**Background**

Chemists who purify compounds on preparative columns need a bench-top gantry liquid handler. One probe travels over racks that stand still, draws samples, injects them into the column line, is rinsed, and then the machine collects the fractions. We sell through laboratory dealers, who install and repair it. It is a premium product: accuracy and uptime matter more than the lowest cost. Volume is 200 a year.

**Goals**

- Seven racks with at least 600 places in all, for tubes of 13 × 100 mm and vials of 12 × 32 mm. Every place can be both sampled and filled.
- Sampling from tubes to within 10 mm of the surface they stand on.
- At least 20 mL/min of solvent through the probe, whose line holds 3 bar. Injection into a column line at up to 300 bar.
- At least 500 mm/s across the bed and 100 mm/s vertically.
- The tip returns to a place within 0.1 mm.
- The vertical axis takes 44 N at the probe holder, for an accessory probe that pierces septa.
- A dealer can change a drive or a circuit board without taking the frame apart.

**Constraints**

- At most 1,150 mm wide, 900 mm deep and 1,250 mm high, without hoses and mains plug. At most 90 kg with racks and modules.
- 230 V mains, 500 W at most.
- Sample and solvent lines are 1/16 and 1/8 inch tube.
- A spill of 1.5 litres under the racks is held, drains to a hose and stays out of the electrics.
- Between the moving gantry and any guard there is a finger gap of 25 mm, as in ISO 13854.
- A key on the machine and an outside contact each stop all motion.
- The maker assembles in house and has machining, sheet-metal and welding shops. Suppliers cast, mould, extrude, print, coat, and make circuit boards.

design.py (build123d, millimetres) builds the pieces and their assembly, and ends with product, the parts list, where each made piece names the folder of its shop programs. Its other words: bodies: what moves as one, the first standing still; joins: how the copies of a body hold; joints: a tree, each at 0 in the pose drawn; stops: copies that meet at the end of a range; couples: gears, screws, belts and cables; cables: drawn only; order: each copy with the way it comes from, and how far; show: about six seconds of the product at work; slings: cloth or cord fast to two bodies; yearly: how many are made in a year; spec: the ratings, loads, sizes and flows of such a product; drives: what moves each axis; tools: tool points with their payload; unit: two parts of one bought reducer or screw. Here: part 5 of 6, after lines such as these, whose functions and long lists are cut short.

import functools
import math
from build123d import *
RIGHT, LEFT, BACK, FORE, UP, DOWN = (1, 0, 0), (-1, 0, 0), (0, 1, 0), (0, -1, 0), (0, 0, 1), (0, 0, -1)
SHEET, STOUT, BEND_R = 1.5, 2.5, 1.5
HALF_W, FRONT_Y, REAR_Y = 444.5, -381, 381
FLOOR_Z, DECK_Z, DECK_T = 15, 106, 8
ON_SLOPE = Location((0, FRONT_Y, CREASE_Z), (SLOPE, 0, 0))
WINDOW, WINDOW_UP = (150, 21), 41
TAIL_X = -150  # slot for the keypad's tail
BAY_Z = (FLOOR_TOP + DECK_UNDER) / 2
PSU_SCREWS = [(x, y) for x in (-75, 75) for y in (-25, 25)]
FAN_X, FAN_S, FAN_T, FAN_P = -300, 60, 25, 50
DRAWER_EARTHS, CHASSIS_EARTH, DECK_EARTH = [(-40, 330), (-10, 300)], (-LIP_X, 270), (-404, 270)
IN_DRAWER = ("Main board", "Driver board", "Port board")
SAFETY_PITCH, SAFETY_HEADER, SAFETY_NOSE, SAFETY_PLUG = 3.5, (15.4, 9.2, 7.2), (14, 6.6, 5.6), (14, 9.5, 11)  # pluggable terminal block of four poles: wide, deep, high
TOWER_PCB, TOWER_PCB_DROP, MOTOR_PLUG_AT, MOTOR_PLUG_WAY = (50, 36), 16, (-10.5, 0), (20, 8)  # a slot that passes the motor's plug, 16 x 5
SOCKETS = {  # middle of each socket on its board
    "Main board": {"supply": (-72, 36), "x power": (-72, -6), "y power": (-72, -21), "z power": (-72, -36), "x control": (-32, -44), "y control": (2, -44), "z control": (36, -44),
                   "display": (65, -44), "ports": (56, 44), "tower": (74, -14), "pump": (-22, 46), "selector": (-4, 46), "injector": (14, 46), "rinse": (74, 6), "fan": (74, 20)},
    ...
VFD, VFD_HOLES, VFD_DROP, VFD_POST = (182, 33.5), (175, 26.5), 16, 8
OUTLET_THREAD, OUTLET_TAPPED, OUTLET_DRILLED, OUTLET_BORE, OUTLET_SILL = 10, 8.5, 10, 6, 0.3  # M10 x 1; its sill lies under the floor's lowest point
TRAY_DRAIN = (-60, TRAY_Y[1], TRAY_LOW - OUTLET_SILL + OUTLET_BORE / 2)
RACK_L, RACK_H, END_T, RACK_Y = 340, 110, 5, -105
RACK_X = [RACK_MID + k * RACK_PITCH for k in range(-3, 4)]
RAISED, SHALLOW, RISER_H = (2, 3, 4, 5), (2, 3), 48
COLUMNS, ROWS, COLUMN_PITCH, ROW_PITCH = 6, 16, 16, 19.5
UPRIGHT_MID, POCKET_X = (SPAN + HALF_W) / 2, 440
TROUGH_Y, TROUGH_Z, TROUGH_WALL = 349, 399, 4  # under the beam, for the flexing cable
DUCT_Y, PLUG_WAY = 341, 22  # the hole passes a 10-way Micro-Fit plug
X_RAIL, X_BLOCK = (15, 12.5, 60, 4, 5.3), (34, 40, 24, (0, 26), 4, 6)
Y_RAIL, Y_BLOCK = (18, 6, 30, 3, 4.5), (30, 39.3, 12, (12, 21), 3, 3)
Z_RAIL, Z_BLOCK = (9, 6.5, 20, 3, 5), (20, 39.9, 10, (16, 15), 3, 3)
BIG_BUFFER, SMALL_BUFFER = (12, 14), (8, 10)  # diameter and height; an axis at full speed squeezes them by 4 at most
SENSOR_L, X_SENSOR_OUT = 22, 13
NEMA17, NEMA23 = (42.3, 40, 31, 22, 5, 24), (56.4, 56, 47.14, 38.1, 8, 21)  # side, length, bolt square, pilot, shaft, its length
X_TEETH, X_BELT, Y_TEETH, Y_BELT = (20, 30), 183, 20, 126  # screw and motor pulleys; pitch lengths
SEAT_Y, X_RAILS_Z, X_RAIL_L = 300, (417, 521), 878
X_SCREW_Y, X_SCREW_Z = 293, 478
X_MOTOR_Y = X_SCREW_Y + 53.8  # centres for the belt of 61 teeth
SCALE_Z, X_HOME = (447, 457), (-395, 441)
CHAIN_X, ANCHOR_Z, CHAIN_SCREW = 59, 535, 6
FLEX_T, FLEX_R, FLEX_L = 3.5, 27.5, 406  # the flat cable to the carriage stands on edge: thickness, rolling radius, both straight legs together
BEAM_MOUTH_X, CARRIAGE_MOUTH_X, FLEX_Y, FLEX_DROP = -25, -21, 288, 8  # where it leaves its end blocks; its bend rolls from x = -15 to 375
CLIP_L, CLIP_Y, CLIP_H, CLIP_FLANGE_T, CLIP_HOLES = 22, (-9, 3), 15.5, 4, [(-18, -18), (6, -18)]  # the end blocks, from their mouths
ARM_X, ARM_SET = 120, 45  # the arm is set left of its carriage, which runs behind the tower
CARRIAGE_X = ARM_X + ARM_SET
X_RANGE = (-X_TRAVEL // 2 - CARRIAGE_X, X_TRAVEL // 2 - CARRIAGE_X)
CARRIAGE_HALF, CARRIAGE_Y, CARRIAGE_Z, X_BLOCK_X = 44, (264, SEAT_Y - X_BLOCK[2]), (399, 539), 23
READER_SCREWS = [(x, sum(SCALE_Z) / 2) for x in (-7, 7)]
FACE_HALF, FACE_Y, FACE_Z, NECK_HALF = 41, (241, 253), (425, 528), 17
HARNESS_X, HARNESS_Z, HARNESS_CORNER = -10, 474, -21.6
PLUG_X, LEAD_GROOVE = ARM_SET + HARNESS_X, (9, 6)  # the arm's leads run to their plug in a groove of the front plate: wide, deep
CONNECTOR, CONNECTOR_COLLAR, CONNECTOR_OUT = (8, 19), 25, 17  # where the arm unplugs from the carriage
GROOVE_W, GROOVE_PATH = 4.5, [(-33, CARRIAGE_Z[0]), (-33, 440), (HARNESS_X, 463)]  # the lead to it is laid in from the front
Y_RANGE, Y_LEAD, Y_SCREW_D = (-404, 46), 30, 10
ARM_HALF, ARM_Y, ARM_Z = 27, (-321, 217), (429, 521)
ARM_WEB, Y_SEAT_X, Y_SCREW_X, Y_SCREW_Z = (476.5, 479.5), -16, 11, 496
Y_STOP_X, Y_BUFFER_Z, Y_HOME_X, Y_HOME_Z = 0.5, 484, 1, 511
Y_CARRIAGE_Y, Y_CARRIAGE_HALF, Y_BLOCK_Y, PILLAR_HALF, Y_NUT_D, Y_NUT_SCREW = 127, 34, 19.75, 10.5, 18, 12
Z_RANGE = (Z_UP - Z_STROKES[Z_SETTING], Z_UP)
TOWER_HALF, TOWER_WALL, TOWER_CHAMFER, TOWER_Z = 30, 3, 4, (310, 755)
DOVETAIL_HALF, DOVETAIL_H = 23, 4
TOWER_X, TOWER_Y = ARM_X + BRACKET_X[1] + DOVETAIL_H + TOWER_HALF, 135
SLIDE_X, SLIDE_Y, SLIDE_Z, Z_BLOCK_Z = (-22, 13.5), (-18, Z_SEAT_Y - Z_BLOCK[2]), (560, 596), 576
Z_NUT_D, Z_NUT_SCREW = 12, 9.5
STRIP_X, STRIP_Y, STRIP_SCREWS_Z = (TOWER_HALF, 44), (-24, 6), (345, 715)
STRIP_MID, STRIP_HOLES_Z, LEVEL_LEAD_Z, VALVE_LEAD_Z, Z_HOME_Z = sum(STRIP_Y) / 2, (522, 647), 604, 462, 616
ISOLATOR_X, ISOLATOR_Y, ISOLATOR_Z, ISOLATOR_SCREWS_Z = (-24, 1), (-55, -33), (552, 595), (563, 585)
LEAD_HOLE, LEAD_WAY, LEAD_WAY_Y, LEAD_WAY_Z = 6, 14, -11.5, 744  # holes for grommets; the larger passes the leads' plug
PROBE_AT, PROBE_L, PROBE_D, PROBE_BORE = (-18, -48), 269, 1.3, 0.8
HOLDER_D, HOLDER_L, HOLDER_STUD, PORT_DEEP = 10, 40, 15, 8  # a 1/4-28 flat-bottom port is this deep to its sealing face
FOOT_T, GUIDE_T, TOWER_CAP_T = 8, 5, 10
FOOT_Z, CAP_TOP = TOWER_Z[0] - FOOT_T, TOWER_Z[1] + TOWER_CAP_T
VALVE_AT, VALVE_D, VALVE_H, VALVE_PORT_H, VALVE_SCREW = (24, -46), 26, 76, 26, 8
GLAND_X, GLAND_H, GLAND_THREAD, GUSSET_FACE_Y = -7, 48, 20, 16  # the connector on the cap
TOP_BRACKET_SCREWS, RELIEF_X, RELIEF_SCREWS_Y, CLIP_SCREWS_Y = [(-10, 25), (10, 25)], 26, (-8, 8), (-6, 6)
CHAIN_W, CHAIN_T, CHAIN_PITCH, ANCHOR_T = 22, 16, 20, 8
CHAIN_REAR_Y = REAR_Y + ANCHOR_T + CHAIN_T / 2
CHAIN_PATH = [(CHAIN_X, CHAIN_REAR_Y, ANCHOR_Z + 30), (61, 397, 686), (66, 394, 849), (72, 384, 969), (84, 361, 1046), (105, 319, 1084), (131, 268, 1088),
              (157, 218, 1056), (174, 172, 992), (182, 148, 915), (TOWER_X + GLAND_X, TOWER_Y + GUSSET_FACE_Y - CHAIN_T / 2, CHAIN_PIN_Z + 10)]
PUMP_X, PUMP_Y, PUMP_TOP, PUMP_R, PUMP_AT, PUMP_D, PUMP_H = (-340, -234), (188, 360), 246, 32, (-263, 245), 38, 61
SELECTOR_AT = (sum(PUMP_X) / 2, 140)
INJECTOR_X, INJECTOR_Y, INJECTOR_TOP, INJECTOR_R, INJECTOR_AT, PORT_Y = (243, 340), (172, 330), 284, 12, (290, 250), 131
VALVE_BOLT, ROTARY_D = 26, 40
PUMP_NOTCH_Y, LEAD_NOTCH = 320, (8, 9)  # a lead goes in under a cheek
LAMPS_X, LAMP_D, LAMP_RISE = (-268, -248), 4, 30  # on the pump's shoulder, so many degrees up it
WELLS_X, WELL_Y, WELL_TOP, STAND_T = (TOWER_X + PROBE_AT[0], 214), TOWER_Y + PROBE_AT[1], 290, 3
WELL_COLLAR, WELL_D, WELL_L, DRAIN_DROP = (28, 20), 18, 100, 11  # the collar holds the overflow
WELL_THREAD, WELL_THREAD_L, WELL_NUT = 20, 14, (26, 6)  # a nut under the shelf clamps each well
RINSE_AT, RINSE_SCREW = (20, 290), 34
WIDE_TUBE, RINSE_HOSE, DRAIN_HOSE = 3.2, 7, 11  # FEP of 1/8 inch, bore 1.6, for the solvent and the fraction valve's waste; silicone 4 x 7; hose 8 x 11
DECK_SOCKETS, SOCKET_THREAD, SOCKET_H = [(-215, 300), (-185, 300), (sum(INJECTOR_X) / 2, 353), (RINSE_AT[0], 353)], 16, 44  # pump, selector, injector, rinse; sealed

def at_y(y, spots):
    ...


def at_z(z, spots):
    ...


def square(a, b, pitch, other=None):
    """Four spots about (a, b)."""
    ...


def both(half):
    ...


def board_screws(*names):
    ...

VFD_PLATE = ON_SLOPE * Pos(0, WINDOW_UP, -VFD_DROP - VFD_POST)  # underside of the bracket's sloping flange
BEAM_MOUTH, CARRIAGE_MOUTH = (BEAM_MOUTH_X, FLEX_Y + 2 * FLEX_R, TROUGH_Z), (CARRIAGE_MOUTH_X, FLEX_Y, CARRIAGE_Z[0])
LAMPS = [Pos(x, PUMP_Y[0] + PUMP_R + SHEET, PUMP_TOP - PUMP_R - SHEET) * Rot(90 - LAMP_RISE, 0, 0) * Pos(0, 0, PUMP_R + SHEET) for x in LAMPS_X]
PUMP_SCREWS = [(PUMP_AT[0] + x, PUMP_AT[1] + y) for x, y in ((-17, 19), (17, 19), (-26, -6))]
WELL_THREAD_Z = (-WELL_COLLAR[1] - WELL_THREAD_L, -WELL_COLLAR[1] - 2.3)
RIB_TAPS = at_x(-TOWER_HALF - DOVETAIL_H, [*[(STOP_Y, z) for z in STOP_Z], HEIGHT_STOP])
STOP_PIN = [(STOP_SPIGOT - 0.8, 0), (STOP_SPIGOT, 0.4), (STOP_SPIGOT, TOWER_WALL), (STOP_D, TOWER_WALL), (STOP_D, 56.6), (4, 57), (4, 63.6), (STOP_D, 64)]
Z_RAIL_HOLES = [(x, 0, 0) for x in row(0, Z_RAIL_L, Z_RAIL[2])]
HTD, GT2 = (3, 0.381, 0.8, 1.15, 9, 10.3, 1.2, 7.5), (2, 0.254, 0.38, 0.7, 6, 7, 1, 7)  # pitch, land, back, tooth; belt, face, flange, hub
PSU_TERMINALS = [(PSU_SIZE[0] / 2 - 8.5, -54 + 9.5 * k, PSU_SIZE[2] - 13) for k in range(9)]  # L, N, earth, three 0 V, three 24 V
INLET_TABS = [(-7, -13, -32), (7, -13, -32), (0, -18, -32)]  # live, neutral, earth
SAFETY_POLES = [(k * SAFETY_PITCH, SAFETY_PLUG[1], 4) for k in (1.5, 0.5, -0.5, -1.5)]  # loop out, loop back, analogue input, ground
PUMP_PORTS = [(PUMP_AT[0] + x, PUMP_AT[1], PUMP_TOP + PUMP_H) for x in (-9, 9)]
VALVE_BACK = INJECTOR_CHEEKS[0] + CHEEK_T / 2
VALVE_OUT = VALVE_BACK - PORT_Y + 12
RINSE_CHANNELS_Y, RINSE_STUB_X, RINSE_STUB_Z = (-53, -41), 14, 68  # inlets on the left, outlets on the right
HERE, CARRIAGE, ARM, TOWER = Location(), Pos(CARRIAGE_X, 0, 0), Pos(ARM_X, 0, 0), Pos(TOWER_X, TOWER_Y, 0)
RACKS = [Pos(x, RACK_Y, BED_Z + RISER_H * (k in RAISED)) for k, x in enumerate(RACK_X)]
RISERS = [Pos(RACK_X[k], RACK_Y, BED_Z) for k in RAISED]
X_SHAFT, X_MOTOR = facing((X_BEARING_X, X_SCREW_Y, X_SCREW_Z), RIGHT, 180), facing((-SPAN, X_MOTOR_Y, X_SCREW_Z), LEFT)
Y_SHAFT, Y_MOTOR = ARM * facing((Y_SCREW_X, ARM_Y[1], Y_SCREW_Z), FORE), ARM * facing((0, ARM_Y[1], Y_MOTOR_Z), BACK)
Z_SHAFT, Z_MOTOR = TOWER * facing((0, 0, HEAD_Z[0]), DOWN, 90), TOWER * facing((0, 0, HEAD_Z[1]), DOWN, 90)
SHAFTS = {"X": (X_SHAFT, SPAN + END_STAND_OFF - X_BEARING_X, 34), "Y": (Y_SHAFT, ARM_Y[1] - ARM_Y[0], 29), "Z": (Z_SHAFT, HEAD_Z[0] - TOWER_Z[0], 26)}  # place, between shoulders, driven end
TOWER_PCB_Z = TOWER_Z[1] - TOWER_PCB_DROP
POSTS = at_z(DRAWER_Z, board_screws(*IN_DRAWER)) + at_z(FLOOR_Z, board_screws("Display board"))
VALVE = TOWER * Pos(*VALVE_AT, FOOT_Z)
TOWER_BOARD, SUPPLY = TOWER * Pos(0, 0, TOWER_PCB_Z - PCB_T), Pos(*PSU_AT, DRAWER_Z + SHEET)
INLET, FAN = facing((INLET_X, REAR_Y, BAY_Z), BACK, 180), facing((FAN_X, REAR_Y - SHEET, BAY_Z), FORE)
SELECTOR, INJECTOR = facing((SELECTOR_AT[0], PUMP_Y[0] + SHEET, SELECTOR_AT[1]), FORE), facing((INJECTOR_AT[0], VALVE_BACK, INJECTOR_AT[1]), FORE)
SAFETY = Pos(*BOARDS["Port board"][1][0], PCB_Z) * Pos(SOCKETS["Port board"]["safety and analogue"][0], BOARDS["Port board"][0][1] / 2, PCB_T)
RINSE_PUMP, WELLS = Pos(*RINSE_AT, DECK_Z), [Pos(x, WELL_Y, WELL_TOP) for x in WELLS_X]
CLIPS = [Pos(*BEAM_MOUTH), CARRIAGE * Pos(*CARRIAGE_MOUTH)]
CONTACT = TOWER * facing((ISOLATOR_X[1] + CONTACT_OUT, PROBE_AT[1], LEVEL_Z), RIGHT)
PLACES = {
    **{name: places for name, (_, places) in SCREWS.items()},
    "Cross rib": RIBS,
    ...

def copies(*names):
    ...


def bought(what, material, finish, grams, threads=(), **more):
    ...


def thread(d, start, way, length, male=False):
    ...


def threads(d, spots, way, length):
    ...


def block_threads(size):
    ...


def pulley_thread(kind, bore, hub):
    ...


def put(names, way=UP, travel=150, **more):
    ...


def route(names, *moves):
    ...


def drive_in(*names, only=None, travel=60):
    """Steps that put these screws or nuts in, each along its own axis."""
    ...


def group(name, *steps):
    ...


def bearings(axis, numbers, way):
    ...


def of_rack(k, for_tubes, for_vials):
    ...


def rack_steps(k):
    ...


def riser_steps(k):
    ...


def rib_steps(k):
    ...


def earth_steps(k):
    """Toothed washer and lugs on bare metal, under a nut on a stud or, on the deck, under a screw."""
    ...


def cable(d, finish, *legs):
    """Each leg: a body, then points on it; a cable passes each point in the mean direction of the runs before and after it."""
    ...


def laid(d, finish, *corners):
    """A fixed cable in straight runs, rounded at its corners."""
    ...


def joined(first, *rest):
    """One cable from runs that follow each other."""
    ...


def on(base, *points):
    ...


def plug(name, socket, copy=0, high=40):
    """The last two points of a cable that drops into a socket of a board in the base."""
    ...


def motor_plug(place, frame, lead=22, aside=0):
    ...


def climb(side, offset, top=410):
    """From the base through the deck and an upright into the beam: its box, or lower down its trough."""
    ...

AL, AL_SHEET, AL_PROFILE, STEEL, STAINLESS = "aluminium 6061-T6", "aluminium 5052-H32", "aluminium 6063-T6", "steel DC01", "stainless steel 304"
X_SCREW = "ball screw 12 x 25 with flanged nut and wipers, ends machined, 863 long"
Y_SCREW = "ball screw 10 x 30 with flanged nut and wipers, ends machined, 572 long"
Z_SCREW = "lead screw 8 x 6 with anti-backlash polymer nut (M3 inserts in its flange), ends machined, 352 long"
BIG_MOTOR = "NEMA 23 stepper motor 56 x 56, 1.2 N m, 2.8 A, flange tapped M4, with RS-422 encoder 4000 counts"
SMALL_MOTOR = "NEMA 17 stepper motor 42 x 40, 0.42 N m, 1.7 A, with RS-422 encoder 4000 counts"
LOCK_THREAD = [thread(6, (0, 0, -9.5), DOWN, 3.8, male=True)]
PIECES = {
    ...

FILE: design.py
    **{name: {"bought": standard} for standard, names in {
        "CLINCH M3": ("Inlet nut", "Display bracket nut", "Shelf nut"), "CLINCH M4": ("Rib nut", "Lip nut", "Drawer nut", "Chain nut"),
        "STUD M4x10": ("Earth stud",), "INSERT M3x4": ("Pan insert",),
        "ISO4032 M4": ("Earth nut", "Fan nut"), "ISO4035 M6": ("Lock nut",), "ISO4035 M5": ("Sensor nut",), "STANDOFF M3x10": ("Board standoff",), "STANDOFF M3x8": ("Display standoff",),
        "ISO2338 3x10": ("Bracket dowel", "Plate dowel"), "ISO2338 4x16": ("Upright dowel", "Beam dowel", "Neck dowel", "Root dowel", "Arm dowel", "Nose dowel"),
        "BEARING 696": [f"{axis} {ring} ring" for axis in SHAFTS for ring in ("inner", "outer")]}.items() for name in names},
    "Foot": bought("rubber foot with stud 25 x 15, M6 x 18, 27 kg", "rubber", "black rubber", 14, [thread(6, (0, 0, 0), UP, 18, male=True)]),
    "Foot pillar": bought("hexagon standoff M6 x 80, female-female, 10 across flats, steel", "steel", "zinc steel", 46, threads(6, [(0, 0, 0)], UP, 20)),
    "Earth lug": bought("bare ring terminal 2.5 mm2, M4", "copper, tinned", "tin", 1.2),
    "Cable clip": bought("moulded end block of a flat continuous-flex cable 14 x 3.5, 16 cores in three screens, with keyed socket", "PA6", "black plastic", 7),
    "Arm connector": bought("keyed, screened right-angle panel connector, 12 poles, 3 A, with its plug", "PA6", "black plastic", 4),
    "Deck socket": bought("sealed panel socket M12, 4 poles, 4 A, IP67, thread M16 with O-ring, with its plug", "PA6", "black plastic", 14, [thread(SOCKET_THREAD, (0, 0, 0), DOWN, DECK_T, male=True)]),
    "Pump lamp": bought("indicator lamp with a 4 mm body, LED 24 V 0.2 W, with leads", "PC", "#c8ccd0 plastic", 0.3),
    **{name: bought("locating pin with coned head 6 x 6 and ground press shank 4 m6 x 5, stainless", STAINLESS, "stainless steel", 1.3) for name in ("Locator pin", "Riser pin")},
    "Well nut": bought("polyamide lock nut M20 x 1.5, 26 across flats", "PA6", "white plastic", 1.8, [thread(WELL_THREAD, (0, 0, 0), UP, WELL_NUT[1])]),
    "Wave washer": bought("wave spring washer for bearing 696, 14.8 x 12.6 x 0.2, 15 N", "spring steel", "bright steel", 0.1, flexible=True),
    "Earth washer": bought("toothed lock washer DIN 6798 A 4.3", "spring steel", "zinc steel", 0.1),
    **{name: bought(f"rubber grommet for a {hole} mm hole", "rubber", "black rubber", 0.4) for name, hole in (("Lead grommet", LEAD_HOLE), ("Tower grommet", LEAD_WAY), ("Beam grommet", PLUG_WAY))},
    "Strip spacer": bought("round spacer M3 x 12, bore 3.2, outside 6, nylon", "PA6", "white plastic", 0.3),
    "Tower board spacer": bought("nylon spacer 6 x 3.2 x 16", "PA6", "white plastic", 0.4),
    "Power supply": bought("enclosed power supply 100-240 V to 24 V 600 W, 25 A, 225 x 124 x 41", "aluminium", "aluminium", 980, threads(4, at_z(0, PSU_SCREWS), UP, 4)),
    "Inlet": bought("IEC C14 appliance inlet with filter, two-pole switch and fuse 6.3 A, 250 V", "PA6", "black plastic", 45),
    "Fan": bought("axial fan 60 x 60 x 25, 24 V 2 W, 38 m3/h", "PBT", "black plastic", 64),
    "Display": bought("vacuum fluorescent display module 40 x 2, 5 V 2 W", "glass", "#10202a plastic", 85),
    "Keypad": bought("self-adhesive membrane keypad with on/off key, stop key with a 2k2 end-of-line resistor across it, and power lamp", "PET", "#f6f5f0 plastic", 8),
    "Safety header": bought("board header MC 1,5/4-G-3,5, 4 poles, 8 A", "PA6", "green plastic", 1),
    "Safety plug": bought("screw terminal plug MC 1,5/4-ST-3,5, 8 A, with a wire link on poles 1 and 2", "PA6", "green plastic", 3),
    "X rail": bought("profile rail 15, pitch 60, 878 long", "bearing steel", "#55565a steel", 1100),
    "X block": bought("short carriage block for profile rail 15, preloaded, 5.4 kN", "bearing steel", "ground steel", 90, block_threads(X_BLOCK)),
    "Y rail": bought("wide miniature profile rail 9, pitch 30, 537 long", "bearing steel", "ground steel", 416),
    "Y block": bought("carriage block for wide miniature profile rail 9, 2.7 kN", "bearing steel", "ground steel", 40, block_threads(Y_BLOCK)),
    "Z rail": bought("miniature profile rail 9, tapped from below, pitch 20, 260 long", "bearing steel", "blackened steel", 104, threads(Z_RAIL[3], Z_RAIL_HOLES, UP, Z_RAIL[4])),
    "Z block": bought("long carriage block for miniature profile rail 9, 2.55 kN", "bearing steel", "ground steel", 26, block_threads(Z_BLOCK)),
    "X ball screw": bought(X_SCREW, "bearing steel", "#4c4a40 steel", 696, LOCK_THREAD),
    "X ball nut": bought(X_SCREW, "bearing steel", "ground steel", 65),
    "Y ball screw": bought(Y_SCREW, "bearing steel", "#4c4a40 steel", 315, LOCK_THREAD),
    "Y ball nut": bought(Y_SCREW, "bearing steel", "ground steel", 36),
    "Z lead screw": bought(Z_SCREW, STAINLESS, "#3a3a38 steel", 115, LOCK_THREAD),
    "Z lead nut": bought(Z_SCREW, "acetal", "black plastic", 4, threads(3, [(0, y, 0) for y in both(Z_NUT_SCREW)], UP, 4)),
    "X motor": bought(BIG_MOTOR, "laminated steel", "black paint", 510, threads(4, at_z(0, square(0, 0, NEMA23[2])), DOWN, 5)),
    "X rotor": bought(BIG_MOTOR, "steel", "ground steel", 190),
    "X encoder": bought(BIG_MOTOR, "PC", "dark grey plastic", 20),
    "Small motor": bought(SMALL_MOTOR, "laminated steel", "black paint", 210, threads(3, at_z(0, square(0, 0, NEMA17[2])), DOWN, 4.5)),
    "Small rotor": bought(SMALL_MOTOR, "steel", "ground steel", 70),
    "Small encoder": bought(SMALL_MOTOR, "PC", "dark grey plastic", 20),
    "X screw pulley": bought("timing pulley HTD 3M, 20 teeth, 9 mm belt, bore 5", "aluminium", "aluminium", 11, pulley_thread(HTD, 5, 14)),
    "X motor pulley": bought("timing pulley HTD 3M, 30 teeth, 9 mm belt, bore 8, without flanges", "aluminium", "aluminium", 24, pulley_thread(HTD, 8, 20)),
    "Y screw pulley": bought("timing pulley GT2, 20 teeth, 6 mm belt, bore 5", "aluminium", "aluminium", 6, pulley_thread(GT2, 5, 16)),
    "Y motor pulley": bought("timing pulley GT2, 20 teeth, 6 mm belt, bore 5, without flanges", "aluminium", "aluminium", 5.5, pulley_thread(GT2, 5, 16)),
    "X belt": bought(f"timing belt HTD 3M, 9 wide, endless, {X_BELT} long", "rubber", "black rubber", 4, flexible=True),
    "Y belt": bought(f"timing belt GT2, 6 wide, endless, {Y_BELT} long", "rubber", "black rubber", 1, flexible=True),
    "Coupling": bought("slit beam coupling 14 x 20, bores 5 and 5, 0.5 N m", "aluminium", "aluminium", 7, threads(3, [(2.5, 0, 4), (2.5, 0, 16)], RIGHT, 4.5)),
    "Home sensor": bought("optical proximity sensor M5 x 22, 24 V, NPN", STAINLESS, "stainless steel", 4, [thread(5, (0, 0, -1), DOWN, SENSOR_L - 1, male=True)]),
    **{f"{axis} buffer": bought(f"self-adhesive polyurethane buffer {d} x {height}, 90 Shore A", "rubber", "black rubber", grams)
       for axis, (d, height), grams in (("X", BIG_BUFFER, 1.8), ("Y", SMALL_BUFFER, 0.6), ("Z", SMALL_BUFFER, 0.6))},
    "Scale": bought("self-adhesive magnetic scale tape 10 wide, 820 long, 2 mm poles", "rubber", "black rubber", 50),
    "Reader": bought("magnetic scale read head 5 V, RS-422, 0.005 mm", "zinc", "black plastic", 15, threads(3, at_y(CARRIAGE_Y[1], READER_SCREWS), BACK, 6)),
    "Cable chain": bought("ready-made flexing cable harness with a connector at each end, 16 cores in three screens, two tubes of 1/16 and one of 1/8 inch, in a three-axis link chain 22 x 16",
                          "PA6", "black plastic", 330, flexible=True),
    "Tower connector": bought("keyed circular connector M20, 19 poles: panel socket with two short plugged leads, and plug with bend protection", "PA6", "black plastic", 24,
                              [thread(GLAND_THREAD, (0, 0, 0), DOWN, TOWER_CAP_T, male=True)]),
    "Fraction valve": bought("three-way PTFE solenoid valve 24 V 4 W, 1/4-28 ports, push-in outlet for 1/16 inch tube", "PTFE", "#c9c4b4 steel", 110,
                             [*threads(3, [(0, y, 0) for y in both(VALVE_SCREW)], UP, 6), *[thread(6.35, (s * VALVE_D / 2, 0, VALVE_PORT_H), (-s, 0, 0), 8) for s in (-1, 1)]]),
    **{name: bought(f"flangeless tube fitting 1/4-28 for {tube} inch tube", "PEEK", finish, 1, [thread(6.35, (0, 0, 0), DOWN, PORT_DEEP, male=True)])
       for name, tube, finish in (("Valve fitting", "1/16", "black plastic"), ("Waste fitting", "1/8", "black plastic"), ("Solvent fitting", "1/8", "#d8b478 plastic"),
                                  ("Pump fitting", "1/16", "#d8b478 plastic"), ("Probe fitting", "1/16", "#c89a58 plastic"))},
    "Level contact": bought("screw-in spring contact M4, gold-plated, 1 N", "brass", "gold", 1.3, [thread(4, (0, 0, 0), DOWN, 14, male=True)]),
    **{name: bought("hose tail M10 x 1 for 8 mm hose, bore 6", "PP", "white plastic", 1.3, [thread(OUTLET_THREAD, (0, 0, 0), DOWN, 7, male=True)]) for name in ("Drain barb", "Tray outlet")},
    "Solvent pump": bought("multi-piston metering pump 25 mL/min with its motor and driver, 24 V 30 W", "stainless steel", "#2e2c1c steel", 850,
                           [*threads(3, at_z(PUMP_TOP - SHEET, PUMP_SCREWS), DOWN, 6), *threads(6.35, PUMP_PORTS, DOWN, 8)]),
    "Selector valve": bought("six-port solvent selector valve with actuator, 1/4-28 ports, 24 V 12 W", "aluminium", "#d8d4c4 plastic", 420, threads(4, [(x, 0, 0) for x in both(VALVE_BOLT)], DOWN, 8)),
    "Injection valve": bought("six-port two-position injection valve 345 bar with actuator, 24 V 24 W", "stainless steel", "stainless steel", 950,
                              [*threads(4, [(x, 0, 0) for x in both(VALVE_BOLT)], DOWN, 8), thread(6.35, (0, ROTARY_D / 2 - 2, VALVE_BACK - PORT_Y), FORE, 8)]),
    "Injection port": bought("injection port for a 1.3 mm probe, 1/4-28", "stainless steel", "stainless steel", 14, [thread(6.35, (0, 0, 0), DOWN, 8, male=True)]),
    "Sample loop": bought("sample loop 1 mL of 1/16 inch stainless tube, with ferrules", "stainless steel", "stainless steel", 14),
    "Rinse pump": bought("two-channel peristaltic pump with gear motor, 24 V 8 W, 120 or 200 rpm", "PA6", "dark grey plastic", 480),
}
PIECES["Stop pin"]["threads"] = [thread(4, (0, 0, STOP_PIN[-3][1]), UP, 6.6, male=True)]
PIECES["Tower housing"]["threads"] = threads(4, RIB_TAPS, RIGHT, TOWER_WALL + DOVETAIL_H)
PIECES["Probe holder"]["threads"] = [thread(6.35, (0, 0, 2), UP, HOLDER_STUD - 2, male=True)]
PIECES["Isolator"]["threads"] = threads(6.35, at_z(ISOLATOR_Z[0], [PROBE_AT]), UP, HOLDER_STUD + 2)
PIECES["Rinse well"]["threads"] = [thread(WELL_THREAD, (0, 0, WELL_THREAD_Z[0]), UP, WELL_THREAD_Z[1] - WELL_THREAD_Z[0], male=True)]

# Rails and blocks are pressed to their shoulders as they are screwed down. A ball nut is tightened after its screw is locked in the fixed bearings, with the carriage run up to them
X_AXIS_ORDER = group(
    "gantry", put("X beam"), drive_in("Plate dowel"), put("X rail", FORE), drive_in("X rail screw"), put("Scale", FORE), put("Beam grommet", BACK), put(["Home sensor-1"], FORE), put(["Sensor nut-1"], FORE),
    group("x carriage", put("X carriage"), put("Neck dowel", FORE), put("X block", BACK), drive_in("X block screw"), put("X nut housing", BACK), drive_in("Nut housing screw"),
          put("Reader", BACK), drive_in("Reader screw")),
    put(["@x carriage"], RIGHT, 400), put("Cable clip", DOWN), drive_in("Cable clip screw"), put("Arm connector", FORE),
    group("x drive", put("X drive plate"), bearings("X", (1, 2), RIGHT), put(["Bearing retainer-1"], RIGHT), drive_in("X retainer screw"),
          put(["X motor-1", "X rotor-1", "X encoder-1"], RIGHT), drive_in("X motor screw")),
    put(["@x drive"], LEFT), drive_in("Drive plate screw"), put(["X ball screw-1", "X ball nut-1"], RIGHT, 900), put(["Lock nut-1"], LEFT), drive_in("X nut screw", travel=330),
    bearings("X", (3,), RIGHT), group("x end", put("X end plate"), put(["Wave washer-1"], LEFT)), put(["@x end"], RIGHT), drive_in("End plate screw"),
    put(["X screw pulley-1", "X motor pulley-1"], LEFT), drive_in("X pulley screw"), {"put": ["X belt-1"], "in_place": "wound"},
    put("Top cover"), put("Lower cover", DOWN), drive_in("Beam cover screw"),
    group("right upright", put("Right upright"), put(["X buffer-2"], LEFT), drive_in("Beam dowel", only=(2, 3)), put(["Upright dowel-2"], DOWN)), put(["@right upright"], RIGHT),
    group("left upright", put("Left upright"), put(["X buffer-1"], RIGHT), drive_in("Beam dowel", only=(0, 1)), put(["Upright dowel-1"], DOWN)), put(["@left upright"], LEFT), drive_in("Beam screw"),
    put(["Duct cover-1"], LEFT, 30), put(["Duct cover-2"], RIGHT, 30), drive_in("Duct screw"))

Y_AXIS_ORDER = group(
    "y arm", put("Y arm"), put("Y rail", FORE, 600), drive_in("Y rail screw"),
    group("y carriage", put("Y carriage"), drive_in("Bracket dowel"), put(["Y block-1"], LEFT), put(["Y block-2"], LEFT), drive_in("Y block screw")), put(["@y carriage"], BACK, 200),
    group("arm root", put("Arm root"), drive_in("Arm dowel"), bearings("Y", (1, 2), FORE), put(["Bearing retainer-2"], FORE), drive_in("Y retainer screw"), put(["Home sensor-2"], FORE), put(["Sensor nut-2"], FORE), put(["Y buffer-2"], FORE),
          put(["Small motor-1", "Small rotor-1", "Small encoder-1"], FORE), drive_in("Y motor screw")),
    put(["@arm root"], BACK), drive_in("Arm screw"), put(["Y ball screw-1", "Y ball nut-1"], FORE, 600), put(["Lock nut-2"], BACK), drive_in("Y nut screw", travel=450),
    put(["Y screw pulley-1", "Y motor pulley-1"], BACK), drive_in("Y pulley screw"), {"put": ["Y belt-1"], "in_place": "wound"}, drive_in("Belt jack screw"),
    bearings("Y", (3,), FORE), group("nose", put("Nose plate"), drive_in("Nose dowel"), put(["Wave washer-2"], BACK), put(["Y buffer-1"], BACK)), put(["@nose"], FORE), drive_in("Nose screw"))

# The Z drive is built and run on its spine, in the open, and goes into the tower from below as one cartridge
# Its floating bearing is pressed on while the screw's other end stands on the anvil; it won't pass the slide's bore, so the slide goes on first. The nut's screws are eased and tightened again on the spine
Z_DRIVE_ORDER = group(
    "z drive", put("Z spine"), put("Z rail", FORE), drive_in("Z rail screw"),
    group("z head", put("Z drive head"), bearings("Z", (1, 2), DOWN), put(["Bearing retainer-3"], DOWN), drive_in("Z retainer screw"), put("Z buffer", DOWN),
          group("z spindle", put("Z slide"), put("Z block", BACK), drive_in("Z block screw"), put(["Z lead screw-1", "Z lead nut-1"], UP, 320), drive_in("Z nut screw"), bearings("Z", (3,), DOWN)),
          put(["@z spindle"], DOWN), put(["Lock nut-3"]), put("Coupling"), put(["Small motor-2", "Small rotor-2", "Small encoder-2"]), drive_in("Z motor screw", "Coupling screw")),
    put(["@z head"], UP, 400), drive_in("Drive head screw"), group("tower foot", put("Tower foot"), put(["Wave washer-3"])), put(["@tower foot"], DOWN), drive_in("Spine foot screw"))

Z_AXIS_ORDER = group(
    "tower", put("Tower housing"), Z_DRIVE_ORDER, put(["@z drive"], DOWN, 470), drive_in("Foot screw", "Spine screw", "Height stop screw"),
    put("Stop pin", LEFT), put(["Home sensor-3"], RIGHT), put(["Sensor nut-3"], RIGHT), put("Tower grommet", RIGHT), put("Guide insert", FORE),
    group("guide foot", put("Guide foot"), group("valve", put("Fraction valve"), put("Spout", DOWN, 20)), put(["@valve"]), drive_in("Valve screw", "Valve fitting", "Waste fitting")), put(["@guide foot"], DOWN), drive_in("Guide screw"),
    put("Mounting block", FORE), group("isolator", put("Isolator"), put("Probe holder", DOWN)), put(["@isolator"], FORE), drive_in("Isolator screw"),
    group("probe", put("Probe"), put("Probe collar")), put(["@probe"], UP, 480), put("Probe fitting", UP, 200), put("Level contact", RIGHT),
    put("Strip spacer", RIGHT), put("Routing strip", RIGHT), drive_in("Strip screw", "Lead grommet"),
    group("tower cap", put("Tower cap"), put("Tower board spacer", DOWN), put("Tower board", DOWN), drive_in("Tower board screw"), put("Tower connector"), put("Tube clip", LEFT), drive_in("Clip screw")),
    put(["@tower cap"]), drive_in("Tower cap screw"), group("top bracket", put("Top bracket"), put("Chain nut", BACK)), put(["@top bracket"], BACK), drive_in("Top bracket screw"),
    put("Strain relief"), drive_in("Relief screw"))

DRAWER_POSTS = range(len(board_screws(*IN_DRAWER)))
DISPLAY_POSTS = range(len(DRAWER_POSTS), len(POSTS))
DRAWER_ORDER = group(
    "drawer", put("Electronics drawer"), drive_in("Drawer nut", "Inlet nut", travel=20), put([f"Board standoff-{k + 1}" for k in DRAWER_POSTS], DOWN), earth_steps(0), earth_steps(1),
    put("Inlet", BACK), drive_in("Inlet screw"), put("Fan", FORE), drive_in("Fan screw", "Fan nut"), put("Power supply"), drive_in("Supply screw"),
    group("port board", put("Port board"), put("Safety header")), route(["@port board"], (0, 0, 3), (0, -40, 0), (0, 0, 100)), put(copies("Main board", "Driver board")),
    drive_in("Board screw", only=DRAWER_POSTS), put("Safety plug", BACK, 30))

ORDER = group(
    "all", put("Chassis"), put("Lip nut", DOWN, 20), put([f"Board standoff-{k + 1}" for k in DISPLAY_POSTS], DOWN), earth_steps(2),
    put(["Foot pillar-1", "Foot pillar-2"], RIGHT), put(["Foot pillar-3", "Foot pillar-4"], LEFT), put("Foot", DOWN), put("Display board"), drive_in("Board screw", only=DISPLAY_POSTS),
    group("front rib", rib_steps(0)), put(["@front rib"]), group("middle rib", rib_steps(1)), put(["@middle rib"]), drive_in("Rib screw"),
    group("display", put("Display bracket"), put("Display bracket nut", UP, 10), put("Display standoff", -VFD_PLATE.z_axis.direction, 15), put("Display", VFD_PLATE.z_axis.direction), drive_in("Display screw")),
    put(["@display"]), drive_in("Display bracket screw"),
    group("deck", put("Deck"), put("Deck socket"), earth_steps(3),
          group("pump module", put("Pump hood"), drive_in("Pump lamp"), put("Solvent pump", DOWN, 220), drive_in("Pump screw", "Solvent fitting", "Pump fitting"), route("Selector valve", (0, 30, 0), (0, 0, -100)), drive_in("Selector screw"),
                put(["Pump cheek-1"], LEFT), put(["Pump cheek-2"], RIGHT), drive_in("Pump hood screw")),
          put(["@pump module"]),
          group("injection module", put("Injector face"), put("Injection valve", BACK), drive_in("Injector screw"), put("Injection port"), put("Injector hood", UP, 200), put("Injector back", BACK),
                drive_in("Injector hood screw")),
          put(["@injection module"]), drive_in("Module screw"), put("Rinse pump"), drive_in("Rinse pump screw"), X_AXIS_ORDER, put(["@gantry"]), drive_in("Upright screw"), put("Sample loop", RIGHT)),
    put(["@deck"]), drive_in("Deck screw"), DRAWER_ORDER, put(["@drawer"], BACK, 350), route("Drawer screw", (0, 0, 30), (0, 100, 0)),
    group("front cover", put("Front cover"), put("Cover block", BACK), put("Display window", ON_SLOPE.z_axis.direction), put("Keypad", ON_SLOPE.z_axis.direction)),
    put(["@front cover"], FORE), drive_in("Front cover screw"),
    group("tray", put("Tray"), drive_in("Tray outlet")), put(["@tray"], FORE, 500), drive_in("Rim screw"),  # the outlet is taped in on the bench, a flat of its hexagon down
    group("locator plate", put("Locator plate"), put("Locator pin")), put(["@locator plate"]), drive_in("Bed screw"),
    group("rinse station", put("Rinse stand"), put("Rinse well"), drive_in("Well nut", travel=120), drive_in("Drain barb")), put(["@rinse station"], UP, 40), drive_in("Stand screw"),
    group("front plate", put("X front plate"), put("Root dowel", FORE)), put(["@front plate"], FORE), drive_in("Neck screw"),
    Y_AXIS_ORDER, put(["@y arm"], FORE), drive_in("Root screw", "Long root screw"), put("Nose cap", FORE), drive_in("Nose cap screw"), put("Tower bracket", RIGHT), drive_in("Bracket screw"),

    Z_AXIS_ORDER, route(["@tower"], (0, -5, 0), (20, 0, 0), (0, 0, 500)), put("Clamp jaw", FORE), drive_in("Clamp screw"),
    put("Chain anchor", BACK), drive_in("Anchor screw"), put("Cable chain"), drive_in("Chain rear screw", "Chain top screw"),
    [step for k in range(len(RISERS)) for step in riser_steps(k)], drive_in("Riser screw"),
    [step for k in range(len(RACKS)) for step in rack_steps(k)],
    put("Wing spacer", LEFT), put("Left wing", LEFT), drive_in("Left wing screw", travel=90), group("outrigger", put("Shield shoe"), put("Shield outrigger", RIGHT), drive_in("Outrigger screw")), put(["@outrigger"], RIGHT),
    drive_in("Shoe screw"), put("Right wing", RIGHT), drive_in("Right wing screw"), group("pane", put("Shield pane"), put("Pane rail", FORE), drive_in("Pane rail screw")), put(["@pane"], FORE), put("Corner strip", FORE), drive_in("Corner screw"))["steps"]

DRIVE_SCREWS, UPRIGHTS = copies("X ball screw", "Y ball screw", "Z lead screw"), copies("Left upright", "Right upright")
pressed = lambda name, into: [[copy, into, "press"] for copy in copies(name)]
JOINS = [
    *[[copy, f"{piece}-{k // count + 1}", "press"] for name, piece, count in (("Rib nut", "Cross rib", 6), ("Riser pin", "Riser", 2)) for k, copy in enumerate(copies(name))],
    *[[copy, of_rack(k // 2, "Rack shelf", "Vial shelf"), "press"] for k, copy in enumerate(copies("Shelf nut"))],
    *[[copy, f"Rack {'back' if k % 4 > 1 else 'end'}-{k // 4 + 1}", "press"] for k, copy in enumerate(copies("Pan insert"))],
    *[[copy, UPRIGHTS[k // count], "press"] for name, count in (("Upright dowel", 1), ("Beam dowel", 2)) for k, copy in enumerate(copies(name))],
    *[[copy, "Electronics drawer-1" if k in DRAWER_POSTS else "Chassis-1", "press"] for k, copy in enumerate(copies("Board standoff"))],
    *[[copy, "Electronics drawer-1" if k < len(DRAWER_EARTHS) else "Chassis-1", "press"] for k, copy in enumerate(copies("Earth stud"))],
    *pressed("Lip nut", "Chassis-1"), *pressed("Drawer nut", "Electronics drawer-1"), *pressed("Inlet nut", "Electronics drawer-1"),
    *pressed("Display standoff", "Display bracket-1"), *pressed("Display bracket nut", "Display bracket-1"), *pressed("Chain nut", "Top bracket-1"),
    *pressed("Locator pin", "Locator plate-1"), *pressed("Neck dowel", "X carriage-1"), *pressed("Root dowel", "X front plate-1"),
    *pressed("Arm dowel", "Arm root-1"), *pressed("Nose dowel", "Nose plate-1"), *pressed("Plate dowel", "X beam-1"), *pressed("Bracket dowel", "Y carriage-1"),
    *[[lamp, "Pump hood-1", "glue"] for lamp in copies("Pump lamp")], ["Safety header-1", "Port board-1", "solder"], *pressed("Safety plug", "Safety header-1"),
    *[[f"{axis} inner ring-3", screw, "press"] for axis, screw in zip(SHAFTS, DRIVE_SCREWS)],  # the fixed pairs are a push fit, clamped by the lock nut, and come off with their plate
    *[[f"{axis} outer ring-{k}", seat, "press"] for axis, seat in zip(SHAFTS, ("X drive plate-1", "Arm root-1", "Z drive head-1")) for k in (1, 2)],
    *[[nut, screw, "glue"] for nut, screw in zip(copies("Lock nut"), DRIVE_SCREWS)],  # thread locker, as on all set screws and on the screws of what moves
    *[[mat, of_rack(k, "Rack shelf", "Vial shelf") if k in SHALLOW else f"Rack pan-{k + 1}", "glue"] for k, mat in enumerate(copies("Rack mat"))],
    *[[copy, "Front cover-1", "glue"] for copy in copies("Cover block", "Display window", "Keypad")], ["Scale-1", "X beam-1", "glue"],
    ["X buffer-1", "Left upright-1", "glue"], ["X buffer-2", "Right upright-1", "glue"], ["Y buffer-1", "Nose plate-1", "glue"], ["Y buffer-2", "Arm root-1", "glue"], ["Z buffer-1", "Z drive head-1", "glue"],
    ["Probe collar-1", "Probe-1", "weld"], ["Spout-1", "Fraction valve-1", "press"],
    ["Sample loop-1", "Injection valve-1", "crimp"],  # each end is held by a swaged ferrule under a 10-32 nut
    *[[f"Rack pan-{k + 1}", f"Riser-{RAISED.index(k) + 1}" if k in RAISED else "Locator plate-1", "rests"] for k in range(len(RACKS))],
]

# Supply rails
#   mains 100-240 V, 5 A: inlet with filter, fuse and two-pole switch to the supply; its earth has a stud of its own on the drawer, and supply, chassis and deck are wired to a second
#   24 V, 25 A from the supply, to the main board and the port board
#   24 V drive rail, 7.5 A fuse: through two relays in series on the main board to the three driver boards. The first closes onto a 22 ohm precharge resistor (1.1 A), the second then bridges it.
#     The stop key and the safety input drop both and clear a latch, which only the controller sets again; it also senses the rail and the safety loop
#     The stop line is filtered, and watched through a resistor in the keypad: a broken core or a pulled plug stops the drives too. The safety plug's link closes the loop
#   24 V logic rail, 0.75 A resetting fuse, never switched: the driver boards' converters, so that encoders and scale count on through a stop; each home sensor has 0.1 A of it
#   24 V auxiliary rail, 5 A fuse, and a resetting fuse to each lead: injector 1.5 A, fan 0.75 A, safety loop 0.2 A
#     and, through two more relays in series with a precharge of their own, which the same stop line drops: pump 2 A, selector 0.75 A, rinse pump 0.75 A, tower 0.5 A
#   24 V on the port board, 5 A fuse: four switched outputs of 1 A, each with a resetting fuse of 1.5 A
#   5 V, 1 A and 3.3 V, 0.3 A: the main, driver and port boards each have a converter and a regulator; the main board also feeds the display
# Loads
#   each driver board has a TMC262 and four MOSFET pairs of 6 A. Motor and feedback have a screened lead and a plug each; encoders and scale send on RS-422 pairs
#   X motor 2.8 A, its encoder and the X home sensor: first driver board, up the left upright
#   Y motor 1.7 A, its encoder and the Y home sensor: second driver board; up the left upright, the flat cable to the carriage, and the arm's own lead, each with plugs
#   X scale's read head: first driver board, through two pairs of the same flat cable
#   Z motor 1.7 A and its encoder: third driver board, up the right upright and through the chain
#   fraction valve 0.17 A, level lead and Z home sensor: tower board, which the main board reaches through the chain
#   solvent pump 1.3 A, selector 0.5 A, injection valve 1 A (24 V and RS-485 each), rinse pump 0.35 A: main board, through a sealed socket in the deck each; fan 0.1 A: main board
#   display, on/off key, stop key and lamp: display board, from the main board; contacts, outputs, safety input and RS-232: port board (I2C addresses 0x20 and 0x21)
MAIN, DRIVER = "Main board", "Driver board"
BLACK, FLAT, CLEAR_TUBE, EARTH_WIRE = "black rubber", "grey plastic", "clear", "green plastic"
lug = lambda k: on(PLACES["Earth lug"][k], (10, 0, 2.1), (30, 0, 2.1))
terminal = lambda k: on(SUPPLY * Pos(*PSU_TERMINALS[k]), (36, 0, 3.8), (0, 0, 3.8))
tab = lambda k: on(INLET * Pos(*INLET_TABS[k]), (0, 0, 0), (0, 0, -24))
CHAIN_FOOT = [(CHAIN_X + 50, DUCT_Y, 410), (CHAIN_X, DUCT_Y, ANCHOR_Z - 45), (CHAIN_X, CHAIN_REAR_Y + 2, ANCHOR_Z - 45), (CHAIN_X, CHAIN_REAR_Y + 1, CHAIN_PATH[0][2] + 8)]
shifted = lambda points, dx=0, dy=0, dz=0: on(Pos(dx, dy, dz), *points)
chain_top = lambda dx, dy=0: (GLAND_X + dx, GUSSET_FACE_Y - CHAIN_T / 2 + dy, CHAIN_PATH[-1][2] + 8)
up_strip = lambda y, low, pin: [*[(STRIP_X[0] + 7, y, z) for z in (low, low + 12, LEAD_WAY_Z - 20, LEAD_WAY_Z - 6)], (STRIP_X[0], LEAD_WAY_Y + pin, LEAD_WAY_Z + 3),
                                (TOWER_PCB[0] / 2 - 1, LEAD_WAY_Y + pin + 1, LEAD_WAY_Z + 4), *on(Pos(*SOCKETS["Tower board"]["leads"], TOWER_PCB_Z), (0, pin, 4))]
way_up = lambda at, top: [(*at, 70), (*at, top)]
NOTCH_Z = DECK_Z + 4.5
to_bench = lambda x, z, dy=0: [(x, REAR_Y + 12 + dy, z), (x, REAR_Y + 12 + dy, 4), (x, REAR_Y + 60 + dy, 4)]  # a tube on its way to a bottle or a detector
to_waste = lambda x: [(x, REAR_Y + y, z) for y, z in ((50, DECK_Z + DRAIN_HOSE / 2), (50, 6), (140, 6))]  # a drain hose on its way to the waste can


def rolling_loop():
    """The flat cable: along the trough, round a half circle, and back to the carriage. Its two ends leave their blocks toward +x."""
    z, fixed_y = TROUGH_Z - FLEX_DROP, BEAM_MOUTH[1]
    bend = (FLEX_L + BEAM_MOUTH_X + CARRIAGE_X + CARRIAGE_MOUTH_X) / 2
    turn = [(bend + FLEX_R * math.sin(a), FLEX_Y + FLEX_R + FLEX_R * math.cos(a), z) for a in (k * math.pi / 6 for k in range(7))]
    return cable(FLEX_T, FLAT, ("frame", (BEAM_MOUTH_X, fixed_y, z), (bend - 14, fixed_y, z), *turn, (bend - 14, FLEX_Y, z)), ("arm", *on(CLIPS[1], (6, 0, -FLEX_DROP), (0, 0, -FLEX_DROP))))


into_trough = lambda dz: on(CLIPS[0], (-CLIP_L - 40, -3, dz - FLEX_DROP), (6 - CLIP_L, -3, dz - FLEX_DROP))
GROOVE_Y, LEAD_Y = CARRIAGE_Y[0] + GROOVE_W / 2, FACE_Y[0] + LEAD_GROOVE[1] / 2
Y_HARNESS = [
    laid(4, BLACK, *plug(DRIVER, "motor", 1, 52)[::-1], (-384, 150, 78), *shifted(climb(-1, -2.5, 386.8), -4.5), *into_trough(-4.2)),
    laid(4, BLACK, *plug(DRIVER, "feedback", 1, 57)[::-1], (-379, 154, 83), *climb(-1, -3, 391), *into_trough(0)),
    rolling_loop(),
    cable(4, BLACK, ("arm", *on(CARRIAGE, *at_y(GROOVE_Y, [GROOVE_PATH[0], (-33, 428), (-33, 436), (-30, 443), (-20, 453), (-11.5, 461.5)])))),
    cable(4, BLACK, ("arm", *on(ARM, (PLUG_X, CARRIAGE_Y[0] - CONNECTOR_OUT, HARNESS_Z - 1), *[(x, LEAD_Y, HARNESS_Z - 1) for x in (PLUG_X - 5, 8, -4)], (-16, 239.5, HARNESS_Z), (HARNESS_CORNER, 228, HARNESS_Z + 0.2),
                                (HARNESS_CORNER, 216, HARNESS_Z + 0.2), (HARNESS_CORNER, 172, HARNESS_Z), (-12, 140, 464)), *motor_plug(Y_MOTOR, NEMA17, 14)))]
SCALE_LEAD = [
    laid(3, BLACK, *plug(DRIVER, "scale", 0, 61)[::-1], (-374, 158, 88), *shifted(climb(-1, -3, 395), 4.5), *into_trough(4)),
    cable(2, BLACK, ("arm", *on(CLIPS[1], (CLIP_HOLES[1][0] + 4, -6, -2)), *on(CARRIAGE, (-3, 282, 397), (0, 282, 404), (0, 282, 414), (0, 282, SCALE_Z[0] - 1))))]
PUMP_LEAD = joined(
    laid(4, BLACK, *plug(MAIN, "pump")[::-1], (-140, 296, 70), *way_up(DECK_SOCKETS[0], 150)),
    cable(4, BLACK, ("frame", (*DECK_SOCKETS[0], 150), (*DECK_SOCKETS[0], 190), (-211, 270, 252), (PUMP_AT[0] + 32, PUMP_AT[1] + 3, 281), (PUMP_AT[0] + PUMP_D / 2, PUMP_AT[1], 284))))

CABLES = [
    laid(2.6, "brown plastic", *tab(0), (-90, 166, 48), *terminal(0)),
    laid(2.6, "blue plastic", *tab(1), (-100, 176, 48), *terminal(1)),
    laid(2.6, EARTH_WIRE, *tab(2), *lug(0)[::-1]),
    laid(2.6, EARTH_WIRE, *lug(1), (-96, 190, 44), *terminal(2)),
    laid(2.6, EARTH_WIRE, *lug(2), (-64, 270, 24), (-64, 149, 24), (-404, 149, 24), *lug(3)[::-1]),  # long enough to draw the drawer right out
    laid(2.6, EARTH_WIRE, *lug(4), (-404, 312, 50), *lug(5)[::-1]),
    *[laid(3, colour, *terminal(k)[::-1], (60, 232 + dy, 62), *shifted(plug(MAIN, "supply"), dy)) for k, dy, colour in ((3, -2, "black plastic"), (6, 2, "red plastic"))],
    *[laid(2.6, colour, *terminal(k)[::-1], (60, 290 + dy, 62), *shifted(plug("Port board", "supply"), dy)) for k, dy, colour in ((4, -2, "black plastic"), (7, 2, "red plastic"))],
    *[laid(4.5, BLACK, *plug(MAIN, f"{axis} power")[::-1], *plug(DRIVER, "power", k)) for k, axis in enumerate("xyz")],
    *[laid(1, FLAT, *plug(MAIN, f"{axis} control", high=46)[::-1], *plug(DRIVER, "control", k, 46)) for k, axis in enumerate("xyz")],
    laid(1, FLAT, *plug(MAIN, "ports")[::-1], *plug("Port board", "main")),
    laid(1, "red plastic", *on(SAFETY * Pos(*SAFETY_POLES[0]), (0, 0, 0), (0, 6, 0), (-SAFETY_PITCH / 2, 12, 5), (-SAFETY_PITCH, 6, 0), (-SAFETY_PITCH, 0, 0))),  # the safety loop's link
    laid(4, BLACK, *plug(MAIN, "display", high=34)[::-1], *[(x, y, BAY_Z) for x, y in ((190, 90), (190, -40), (0, -40), (0, -100), (190, -100), (190, -280))],
         *plug("Display board", "main", high=32)),  # with a loop for the drawer's travel
    laid(1, FLAT, *plug("Display board", "display", high=24)[::-1], *on(VFD_PLATE, (VFD[0] / 2 + 24, 0, VFD_POST + 1), (VFD[0] / 2, 0, VFD_POST + 1))),
    *[laid(0.4, FLAT, *on(ON_SLOPE, (TAIL_X, WINDOW_UP + dy, 0), (TAIL_X, WINDOW_UP + dy, -40)), (-110, dy - 318, 46), *shifted(plug("Display board", "keypad", high=20), dy)) for dy in both(3)],
    laid(3, BLACK, *plug(MAIN, "fan")[::-1], (200, 280, 80), (-200, 320, 80), *on(FAN, (FAN_S / 2 + 24, 20, 16), (FAN_S / 2, 20, 16))),
    PUMP_LEAD,
    *[laid(1.2, BLACK, *on(lamp, (0, 0, -12), (0, 0, -20)), (x, PUMP_AT[1] - 21, 219)) for lamp, x in zip(LAMPS, LAMPS_X)],
    laid(4, BLACK, *plug(MAIN, "selector")[::-1], (-120, 306, 70), *way_up(DECK_SOCKETS[1], 180), (-210, PUMP_NOTCH_Y, 180), (-210, PUMP_NOTCH_Y, NOTCH_Z), (SELECTOR_AT[0], PUMP_NOTCH_Y, NOTCH_Z),
         *on(SELECTOR, (0, 0, -100), (0, 0, -70))),
    laid(4, BLACK, *plug(MAIN, "injector")[::-1], *way_up(DECK_SOCKETS[2], 180), (320, 353, 180), (320, 353, NOTCH_Z), (DECK_SOCKETS[2][0], 339, NOTCH_Z), (DECK_SOCKETS[2][0], 295, NOTCH_Z),
         *on(INJECTOR, (0, 0, -110), (0, 0, -70))),
    laid(3, BLACK, *plug(MAIN, "rinse")[::-1], (200, 290, 74), *way_up(DECK_SOCKETS[3], 190), *on(RINSE_PUMP, (0, 24, 84), (0, 24, 62))),
    laid(5, BLACK, *plug(DRIVER, "motor", 0, 41)[::-1], (-395, 140, 68), *shifted(climb(-1, 4), -3), (-300, X_MOTOR_Y + 4, 410), *motor_plug(X_MOTOR, NEMA23, 44, 4)),
    laid(4.5, BLACK, *plug(DRIVER, "feedback", 0, 46)[::-1], (-389, 145, 73), *shifted(climb(-1, 4, 416), 3), (-308, X_MOTOR_Y - 2, 416), *motor_plug(X_MOTOR, NEMA23, 36, -2)),
    laid(2, BLACK, (X_HOME[0], SEAT_Y - X_SENSOR_OUT + SENSOR_L, X_HOME[1]), (X_HOME[0], 324, 438), (-326, 340, 438), *shifted(motor_plug(X_MOTOR, NEMA23, 18), dy=-6)),
    *Y_HARNESS,
    cable(1.5, BLACK, ("arm", *on(ARM, (Y_HOME_X, ARM_Y[1] - 4 + SENSOR_L, Y_HOME_Z), (-5, 239.5, 506), (-8, 239.8, 490), (-7, 242, HARNESS_Z + 8),
                                  *[(x, LEAD_Y, HARNESS_Z + 2.5) for x in (-1, 8, PLUG_X - 5)], (PLUG_X, CARRIAGE_Y[0] - CONNECTOR_OUT, HARNESS_Z + 2.5)))),
    *SCALE_LEAD,
    *[laid(4, BLACK, *socket[::-1], *climb(1, -aside), *shifted(CHAIN_FOOT, aside))
      for socket, aside in ((plug(DRIVER, "motor", 2), -4.2), (plug(DRIVER, "feedback", 2), 0), (plug(MAIN, "tower"), 4.2))],
    cable(5, BLACK, ("tower", *on(TOWER, chain_top(-2.5), (GLAND_X - 2.4, 0, CAP_TOP + GLAND_H - 6), (GLAND_X - 2.4, 0, TOWER_Z[1])), motor_plug(Z_MOTOR, NEMA17)[-1])),
    cable(4, BLACK, ("tower", *on(TOWER, chain_top(2.5), (GLAND_X + 2.6, 0, CAP_TOP + GLAND_H - 6), (GLAND_X + 2.6, 0, TOWER_Z[1]), (*SOCKETS["Tower board"]["chain"], TOWER_PCB_Z + 3)))),
    cable(1.5, BLACK, ("tower", *on(TOWER, (SLIDE_X[1] + 2 + SENSOR_L, STRIP_MID, Z_HOME_Z), (STRIP_X[1] - 4, STRIP_MID + 1, Z_HOME_Z + 8), *up_strip(STRIP_MID + 2, Z_HOME_Z + 24, 2.5)))),
    *[cable(1.6, "#2f9a78 plastic", ("tower", *on(VALVE * Pos(0, dy, 0), (0, 0, VALVE_H), (6, 2, VALVE_H + 12), (26, 12, VALVE_H + 22), (55, 28, 129)),
                                     *on(TOWER * Pos(0, dy, 0), (STRIP_X[1] + 18, STRIP_MID, VALVE_LEAD_Z - 3), (STRIP_X[1], STRIP_MID, VALVE_LEAD_Z), *up_strip(STRIP_MID - 3, VALVE_LEAD_Z + 10, 0)))) for dy in both(0.85)],
    cable(2.5, BLACK, ("slide", *on(CONTACT, (0, 0, 0), (0, 0, 5))),  # the level lead hangs in a loop beside the tower, for the whole stroke
          ("tower", *on(TOWER, (26, -42, 590), (46, -30, 602), (52, -12, 584), (52, -4, 530), (52, 14, 480), (52, 32, 530), (58, 10, 588), (54, STRIP_MID, LEVEL_LEAD_Z), (STRIP_X[1], STRIP_MID, LEVEL_LEAD_Z),
                        *up_strip(STRIP_MID - 6, LEVEL_LEAD_Z + 10, -2.6)))),
    # Tubes: probe to pump, with a loop for the stroke, through the chain; solvent; rinse liquid and its drains; the injection valve's pump, column and waste lines; the fraction valve's inlet and waste
    cable(1.6, CLEAR_TUBE, ("slide", *on(TOWER, (*PROBE_AT, ISOLATOR_Z[1] + 14), (*PROBE_AT, ISOLATOR_Z[1] + 50))),
          ("tower", *on(TOWER, (16, -46, 680), (56, -36, 684), (68, 8, 640), (72, 48, 592), (74, 84, 630), (66, 56, 724), (52, 10, 776), (RELIEF_X + 5, 0, CAP_TOP + 18), (RELIEF_X - 5, 0, CAP_TOP + 18), (11, 4, 806),
                        chain_top(6.8)))),
    cable(1.6, CLEAR_TUBE, ("frame", (CHAIN_X - 7, CHAIN_REAR_Y + 2, CHAIN_PATH[0][2] + 8), (CHAIN_X - 14, 402, 500), (20, 392, 372), (-120, 320, 352), *shifted(PUMP_PORTS[1:], 12, 6, 40), *shifted(PUMP_PORTS[1:], dz=14))),
    laid(WIDE_TUBE, CLEAR_TUBE, *shifted(PUMP_PORTS[:1], dz=14), *shifted(PUMP_PORTS[:1], dz=44), *shifted(PUMP_PORTS[:1], -40, dz=44), (-340, 225, 285), (-340, 145, 225),
         *on(SELECTOR, (-10, 0, 52), (-10, 0, 24))),  # it arches behind the tower's home position
    laid(WIDE_TUBE, CLEAR_TUBE, *on(SELECTOR, (-5, -8.7, 24), (-5, -8.7, 52)), (-356, 138, 131), *to_bench(-356, 120)),
    *[laid(RINSE_HOSE, CLEAR_TUBE, *on(RINSE_PUMP, (RINSE_STUB_X, y, RINSE_STUB_Z), (RINSE_STUB_X, y, 114), (64 + 12 * k, y, 114)), (110 + 12 * k, WELL_Y + 12 * k, 134), (x, WELL_Y, 134),
           (x, WELL_Y, WELL_TOP - WELL_L - 12)) for k, (y, x) in enumerate(zip(RINSE_CHANNELS_Y, WELLS_X))],
    *[laid(RINSE_HOSE, CLEAR_TUBE, *on(RINSE_PUMP, (-RINSE_STUB_X, y, RINSE_STUB_Z), (-RINSE_STUB_X, y, 114), (x, y, 114), (x, 40, 10)), *to_bench(RINSE_AT[0] + x, DECK_Z + 10, 10))
      for y, x in zip(RINSE_CHANNELS_Y, (-68, -58))],
    *[laid(DRAIN_HOSE, CLEAR_TUBE, *on(barb, (0, 0, 20), (0, 0, 100)), (x, 250, DECK_Z + 16), *to_waste(x)) for barb, x in zip(PLACES["Drain barb"], WELLS_X)],
    laid(DRAIN_HOSE, CLEAR_TUBE, *on(PLACES["Tray outlet"][0], (0, 0, 20)), *to_waste(TRAY_DRAIN[0])),
    *[cable(1.6, "stainless steel", ("frame", *on(INJECTOR, (x, y, VALVE_OUT), (x + 7, y, VALVE_OUT + 14)), (400, 100 + x - 5, 240 + y), (456, 60 + x - 5, 190 + 2 * y), (480 + y, 0, 60 + 3 * y)))
      for x, y in ((5, -8.7), (10, 0), (5, 8.7))],
    *[laid(d, CLEAR_TUBE, (CHAIN_X + 8, CHAIN_REAR_Y + 3 + dy, CHAIN_PATH[0][2] + 8), (CHAIN_X + 8, CHAIN_REAR_Y + 3 + dy, 460), *to_bench(UPRIGHT_MID + 2 * dy, 440, dy)) for d, dy in ((1.6, -1), (WIDE_TUBE, 2))],
    *[cable(d, CLEAR_TUBE, ("tower", *on(VALVE * Pos(0, 0, VALVE_PORT_H), (s * (VALVE_D / 2 + 14), 0, 0), *bend),
                            *on(TOWER, *[(STRIP_X[1] + 3, s * 2 - 18, z) for z in (410, 440, 720, TOWER_Z[1])], (16, s * 2 - 14, 808), chain_top(s * 2, -4.5))))
      for s, d, bend in ((-1, 1.6, [(-34, -6, 4), (0, -20, 26)]), (1, WIDE_TUBE, [(35, 1, 2), (43, 5, 9), (46, 11, 19), (42, 18, 32), (29, 25, 56)]))],
]

PROBE_X, PROBE_Y = TOWER_X + PROBE_AT[0], TOWER_Y + PROBE_AT[1]


def over(rack, column, line, outlet):
    """The joints' values that bring the probe, or the fraction valve's spout, over one tube."""
    return {"x": RACK_X[rack] + (column - (COLUMNS - 1) / 2) * COLUMN_PITCH - TOWER_X - outlet[0], "y": RACK_Y + (line - (ROWS - 1) / 2) * ROW_PITCH - TOWER_Y - outlet[1]}


product = {
    "name": "Gantry liquid handler for preparative chromatography",
    "yearly": 200,
    "pieces": PIECES,
    "bodies": {
        "frame": [],
        "x rotor": ["X rotor-1", "X motor pulley-1", "X pulley screw-2"],
        "x screw": [*copies("X ball screw", "X inner ring", "X screw pulley"), "X pulley screw-1", "Lock nut-1"],
        "arm": [*copies("X carriage", "X block", "X block screw", "X nut housing", "Nut housing screw", "X ball nut", "X nut screw", "Reader", "Reader screw", "Neck dowel", "X front plate", "Neck screw",
                        "Root dowel", "Arm root", "Root screw", "Long root screw", "Y arm", "Arm screw", "Y rail", "Y rail screw", "Nose plate", "Nose screw", "Nose cap", "Nose cap screw", "Y outer ring", "Y retainer screw",
                        "Y motor screw", "Belt jack screw", "Y buffer", "Y belt", "Arm dowel", "Nose dowel", "Arm connector"),
                "Bearing retainer-2", "Wave washer-2", "Cable clip-2", "Cable clip screw-3", "Cable clip screw-4", "Home sensor-2", "Sensor nut-2", "Small motor-1", "Small encoder-1"],
        "y rotor": ["Small rotor-1", "Y motor pulley-1", "Y pulley screw-2"],
        "y screw": [*copies("Y ball screw", "Y inner ring", "Y screw pulley"), "Y pulley screw-1", "Lock nut-2"],
        "tower": [*copies("Y carriage", "Y block", "Y block screw", "Y ball nut", "Y nut screw", "Tower bracket", "Bracket dowel", "Bracket screw", "Clamp jaw", "Clamp screw", "Tower housing", "Z rail", "Z rail screw",
                          "Z spine", "Spine screw", "Spine foot screw", "Height stop screw",
                          "Z drive head", "Drive head screw", "Z outer ring", "Z retainer screw", "Z motor screw", "Z buffer", "Stop pin", "Tower foot", "Foot screw", "Guide insert", "Guide foot", "Guide screw",
                          "Fraction valve", "Spout", "Valve screw", "Valve fitting", "Waste fitting", "Routing strip", "Strip spacer", "Strip screw", "Lead grommet", "Tower grommet",
                          "Tower cap", "Tower cap screw", "Tower board", "Tower board spacer", "Tower board screw", "Tower connector",
                          "Top bracket", "Top bracket screw", "Chain nut", "Chain top screw", "Strain relief", "Relief screw", "Tube clip", "Clip screw"),
                  "Bearing retainer-3", "Wave washer-3", "Home sensor-3", "Sensor nut-3", "Small motor-2", "Small encoder-2"],
        "z screw": [*copies("Z lead screw", "Z inner ring", "Coupling", "Coupling screw"), "Small rotor-2", "Lock nut-3"],
        "slide": copies("Z slide", "Z block", "Z block screw", "Z lead nut", "Z nut screw", "Mounting block", "Isolator", "Isolator screw", "Probe holder", "Probe", "Probe collar", "Probe fitting", "Level contact"),
    },
    "joins": JOINS,
    "joints": [
        {"name": "x", "type": "slide", "on": "frame", "moves": "arm", "at": [CARRIAGE_X, X_SCREW_Y, X_SCREW_Z], "axis": RIGHT, "range": X_RANGE},
        {"name": "y", "type": "slide", "on": "arm", "moves": "tower", "at": [ARM_X + Y_SCREW_X, Y_CARRIAGE_Y, Y_SCREW_Z], "axis": BACK, "range": Y_RANGE},
        {"name": "z", "type": "slide", "on": "tower", "moves": "slide", "at": [TOWER_X, TOWER_Y, Z_BLOCK_Z], "axis": UP, "range": Z_RANGE},  # the tip stops 7 above the low racks' mats; over a riser the controller limits it
        {"name": "x screw", "type": "hinge", "on": "frame", "moves": "x screw", "at": X_SHAFT.position, "axis": RIGHT},
        {"name": "x rotor", "type": "hinge", "on": "frame", "moves": "x rotor", "at": X_MOTOR.position, "axis": RIGHT},
        {"name": "y screw", "type": "hinge", "on": "arm", "moves": "y screw", "at": Y_SHAFT.position, "axis": BACK},
        {"name": "y rotor", "type": "hinge", "on": "arm", "moves": "y rotor", "at": Y_MOTOR.position, "axis": BACK},
        {"name": "z screw", "type": "hinge", "on": "tower", "moves": "z screw", "at": Z_SHAFT.position, "axis": UP},
    ],
    "stops": [
        {"joint": "x", "at": X_RANGE[0], "between": ["X carriage-1", "X buffer-1"]}, {"joint": "x", "at": X_RANGE[1], "between": ["X carriage-1", "X buffer-2"]},
        {"joint": "y", "at": Y_RANGE[0], "between": ["Y carriage-1", "Y buffer-1"]}, {"joint": "y", "at": Y_RANGE[1], "between": ["Y carriage-1", "Y buffer-2"]},
        {"joint": "z", "at": Z_RANGE[0], "between": ["Z slide-1", "Stop pin-1"]}, {"joint": "z", "at": Z_RANGE[1], "between": ["Z slide-1", "Z buffer-1"]},
    ],
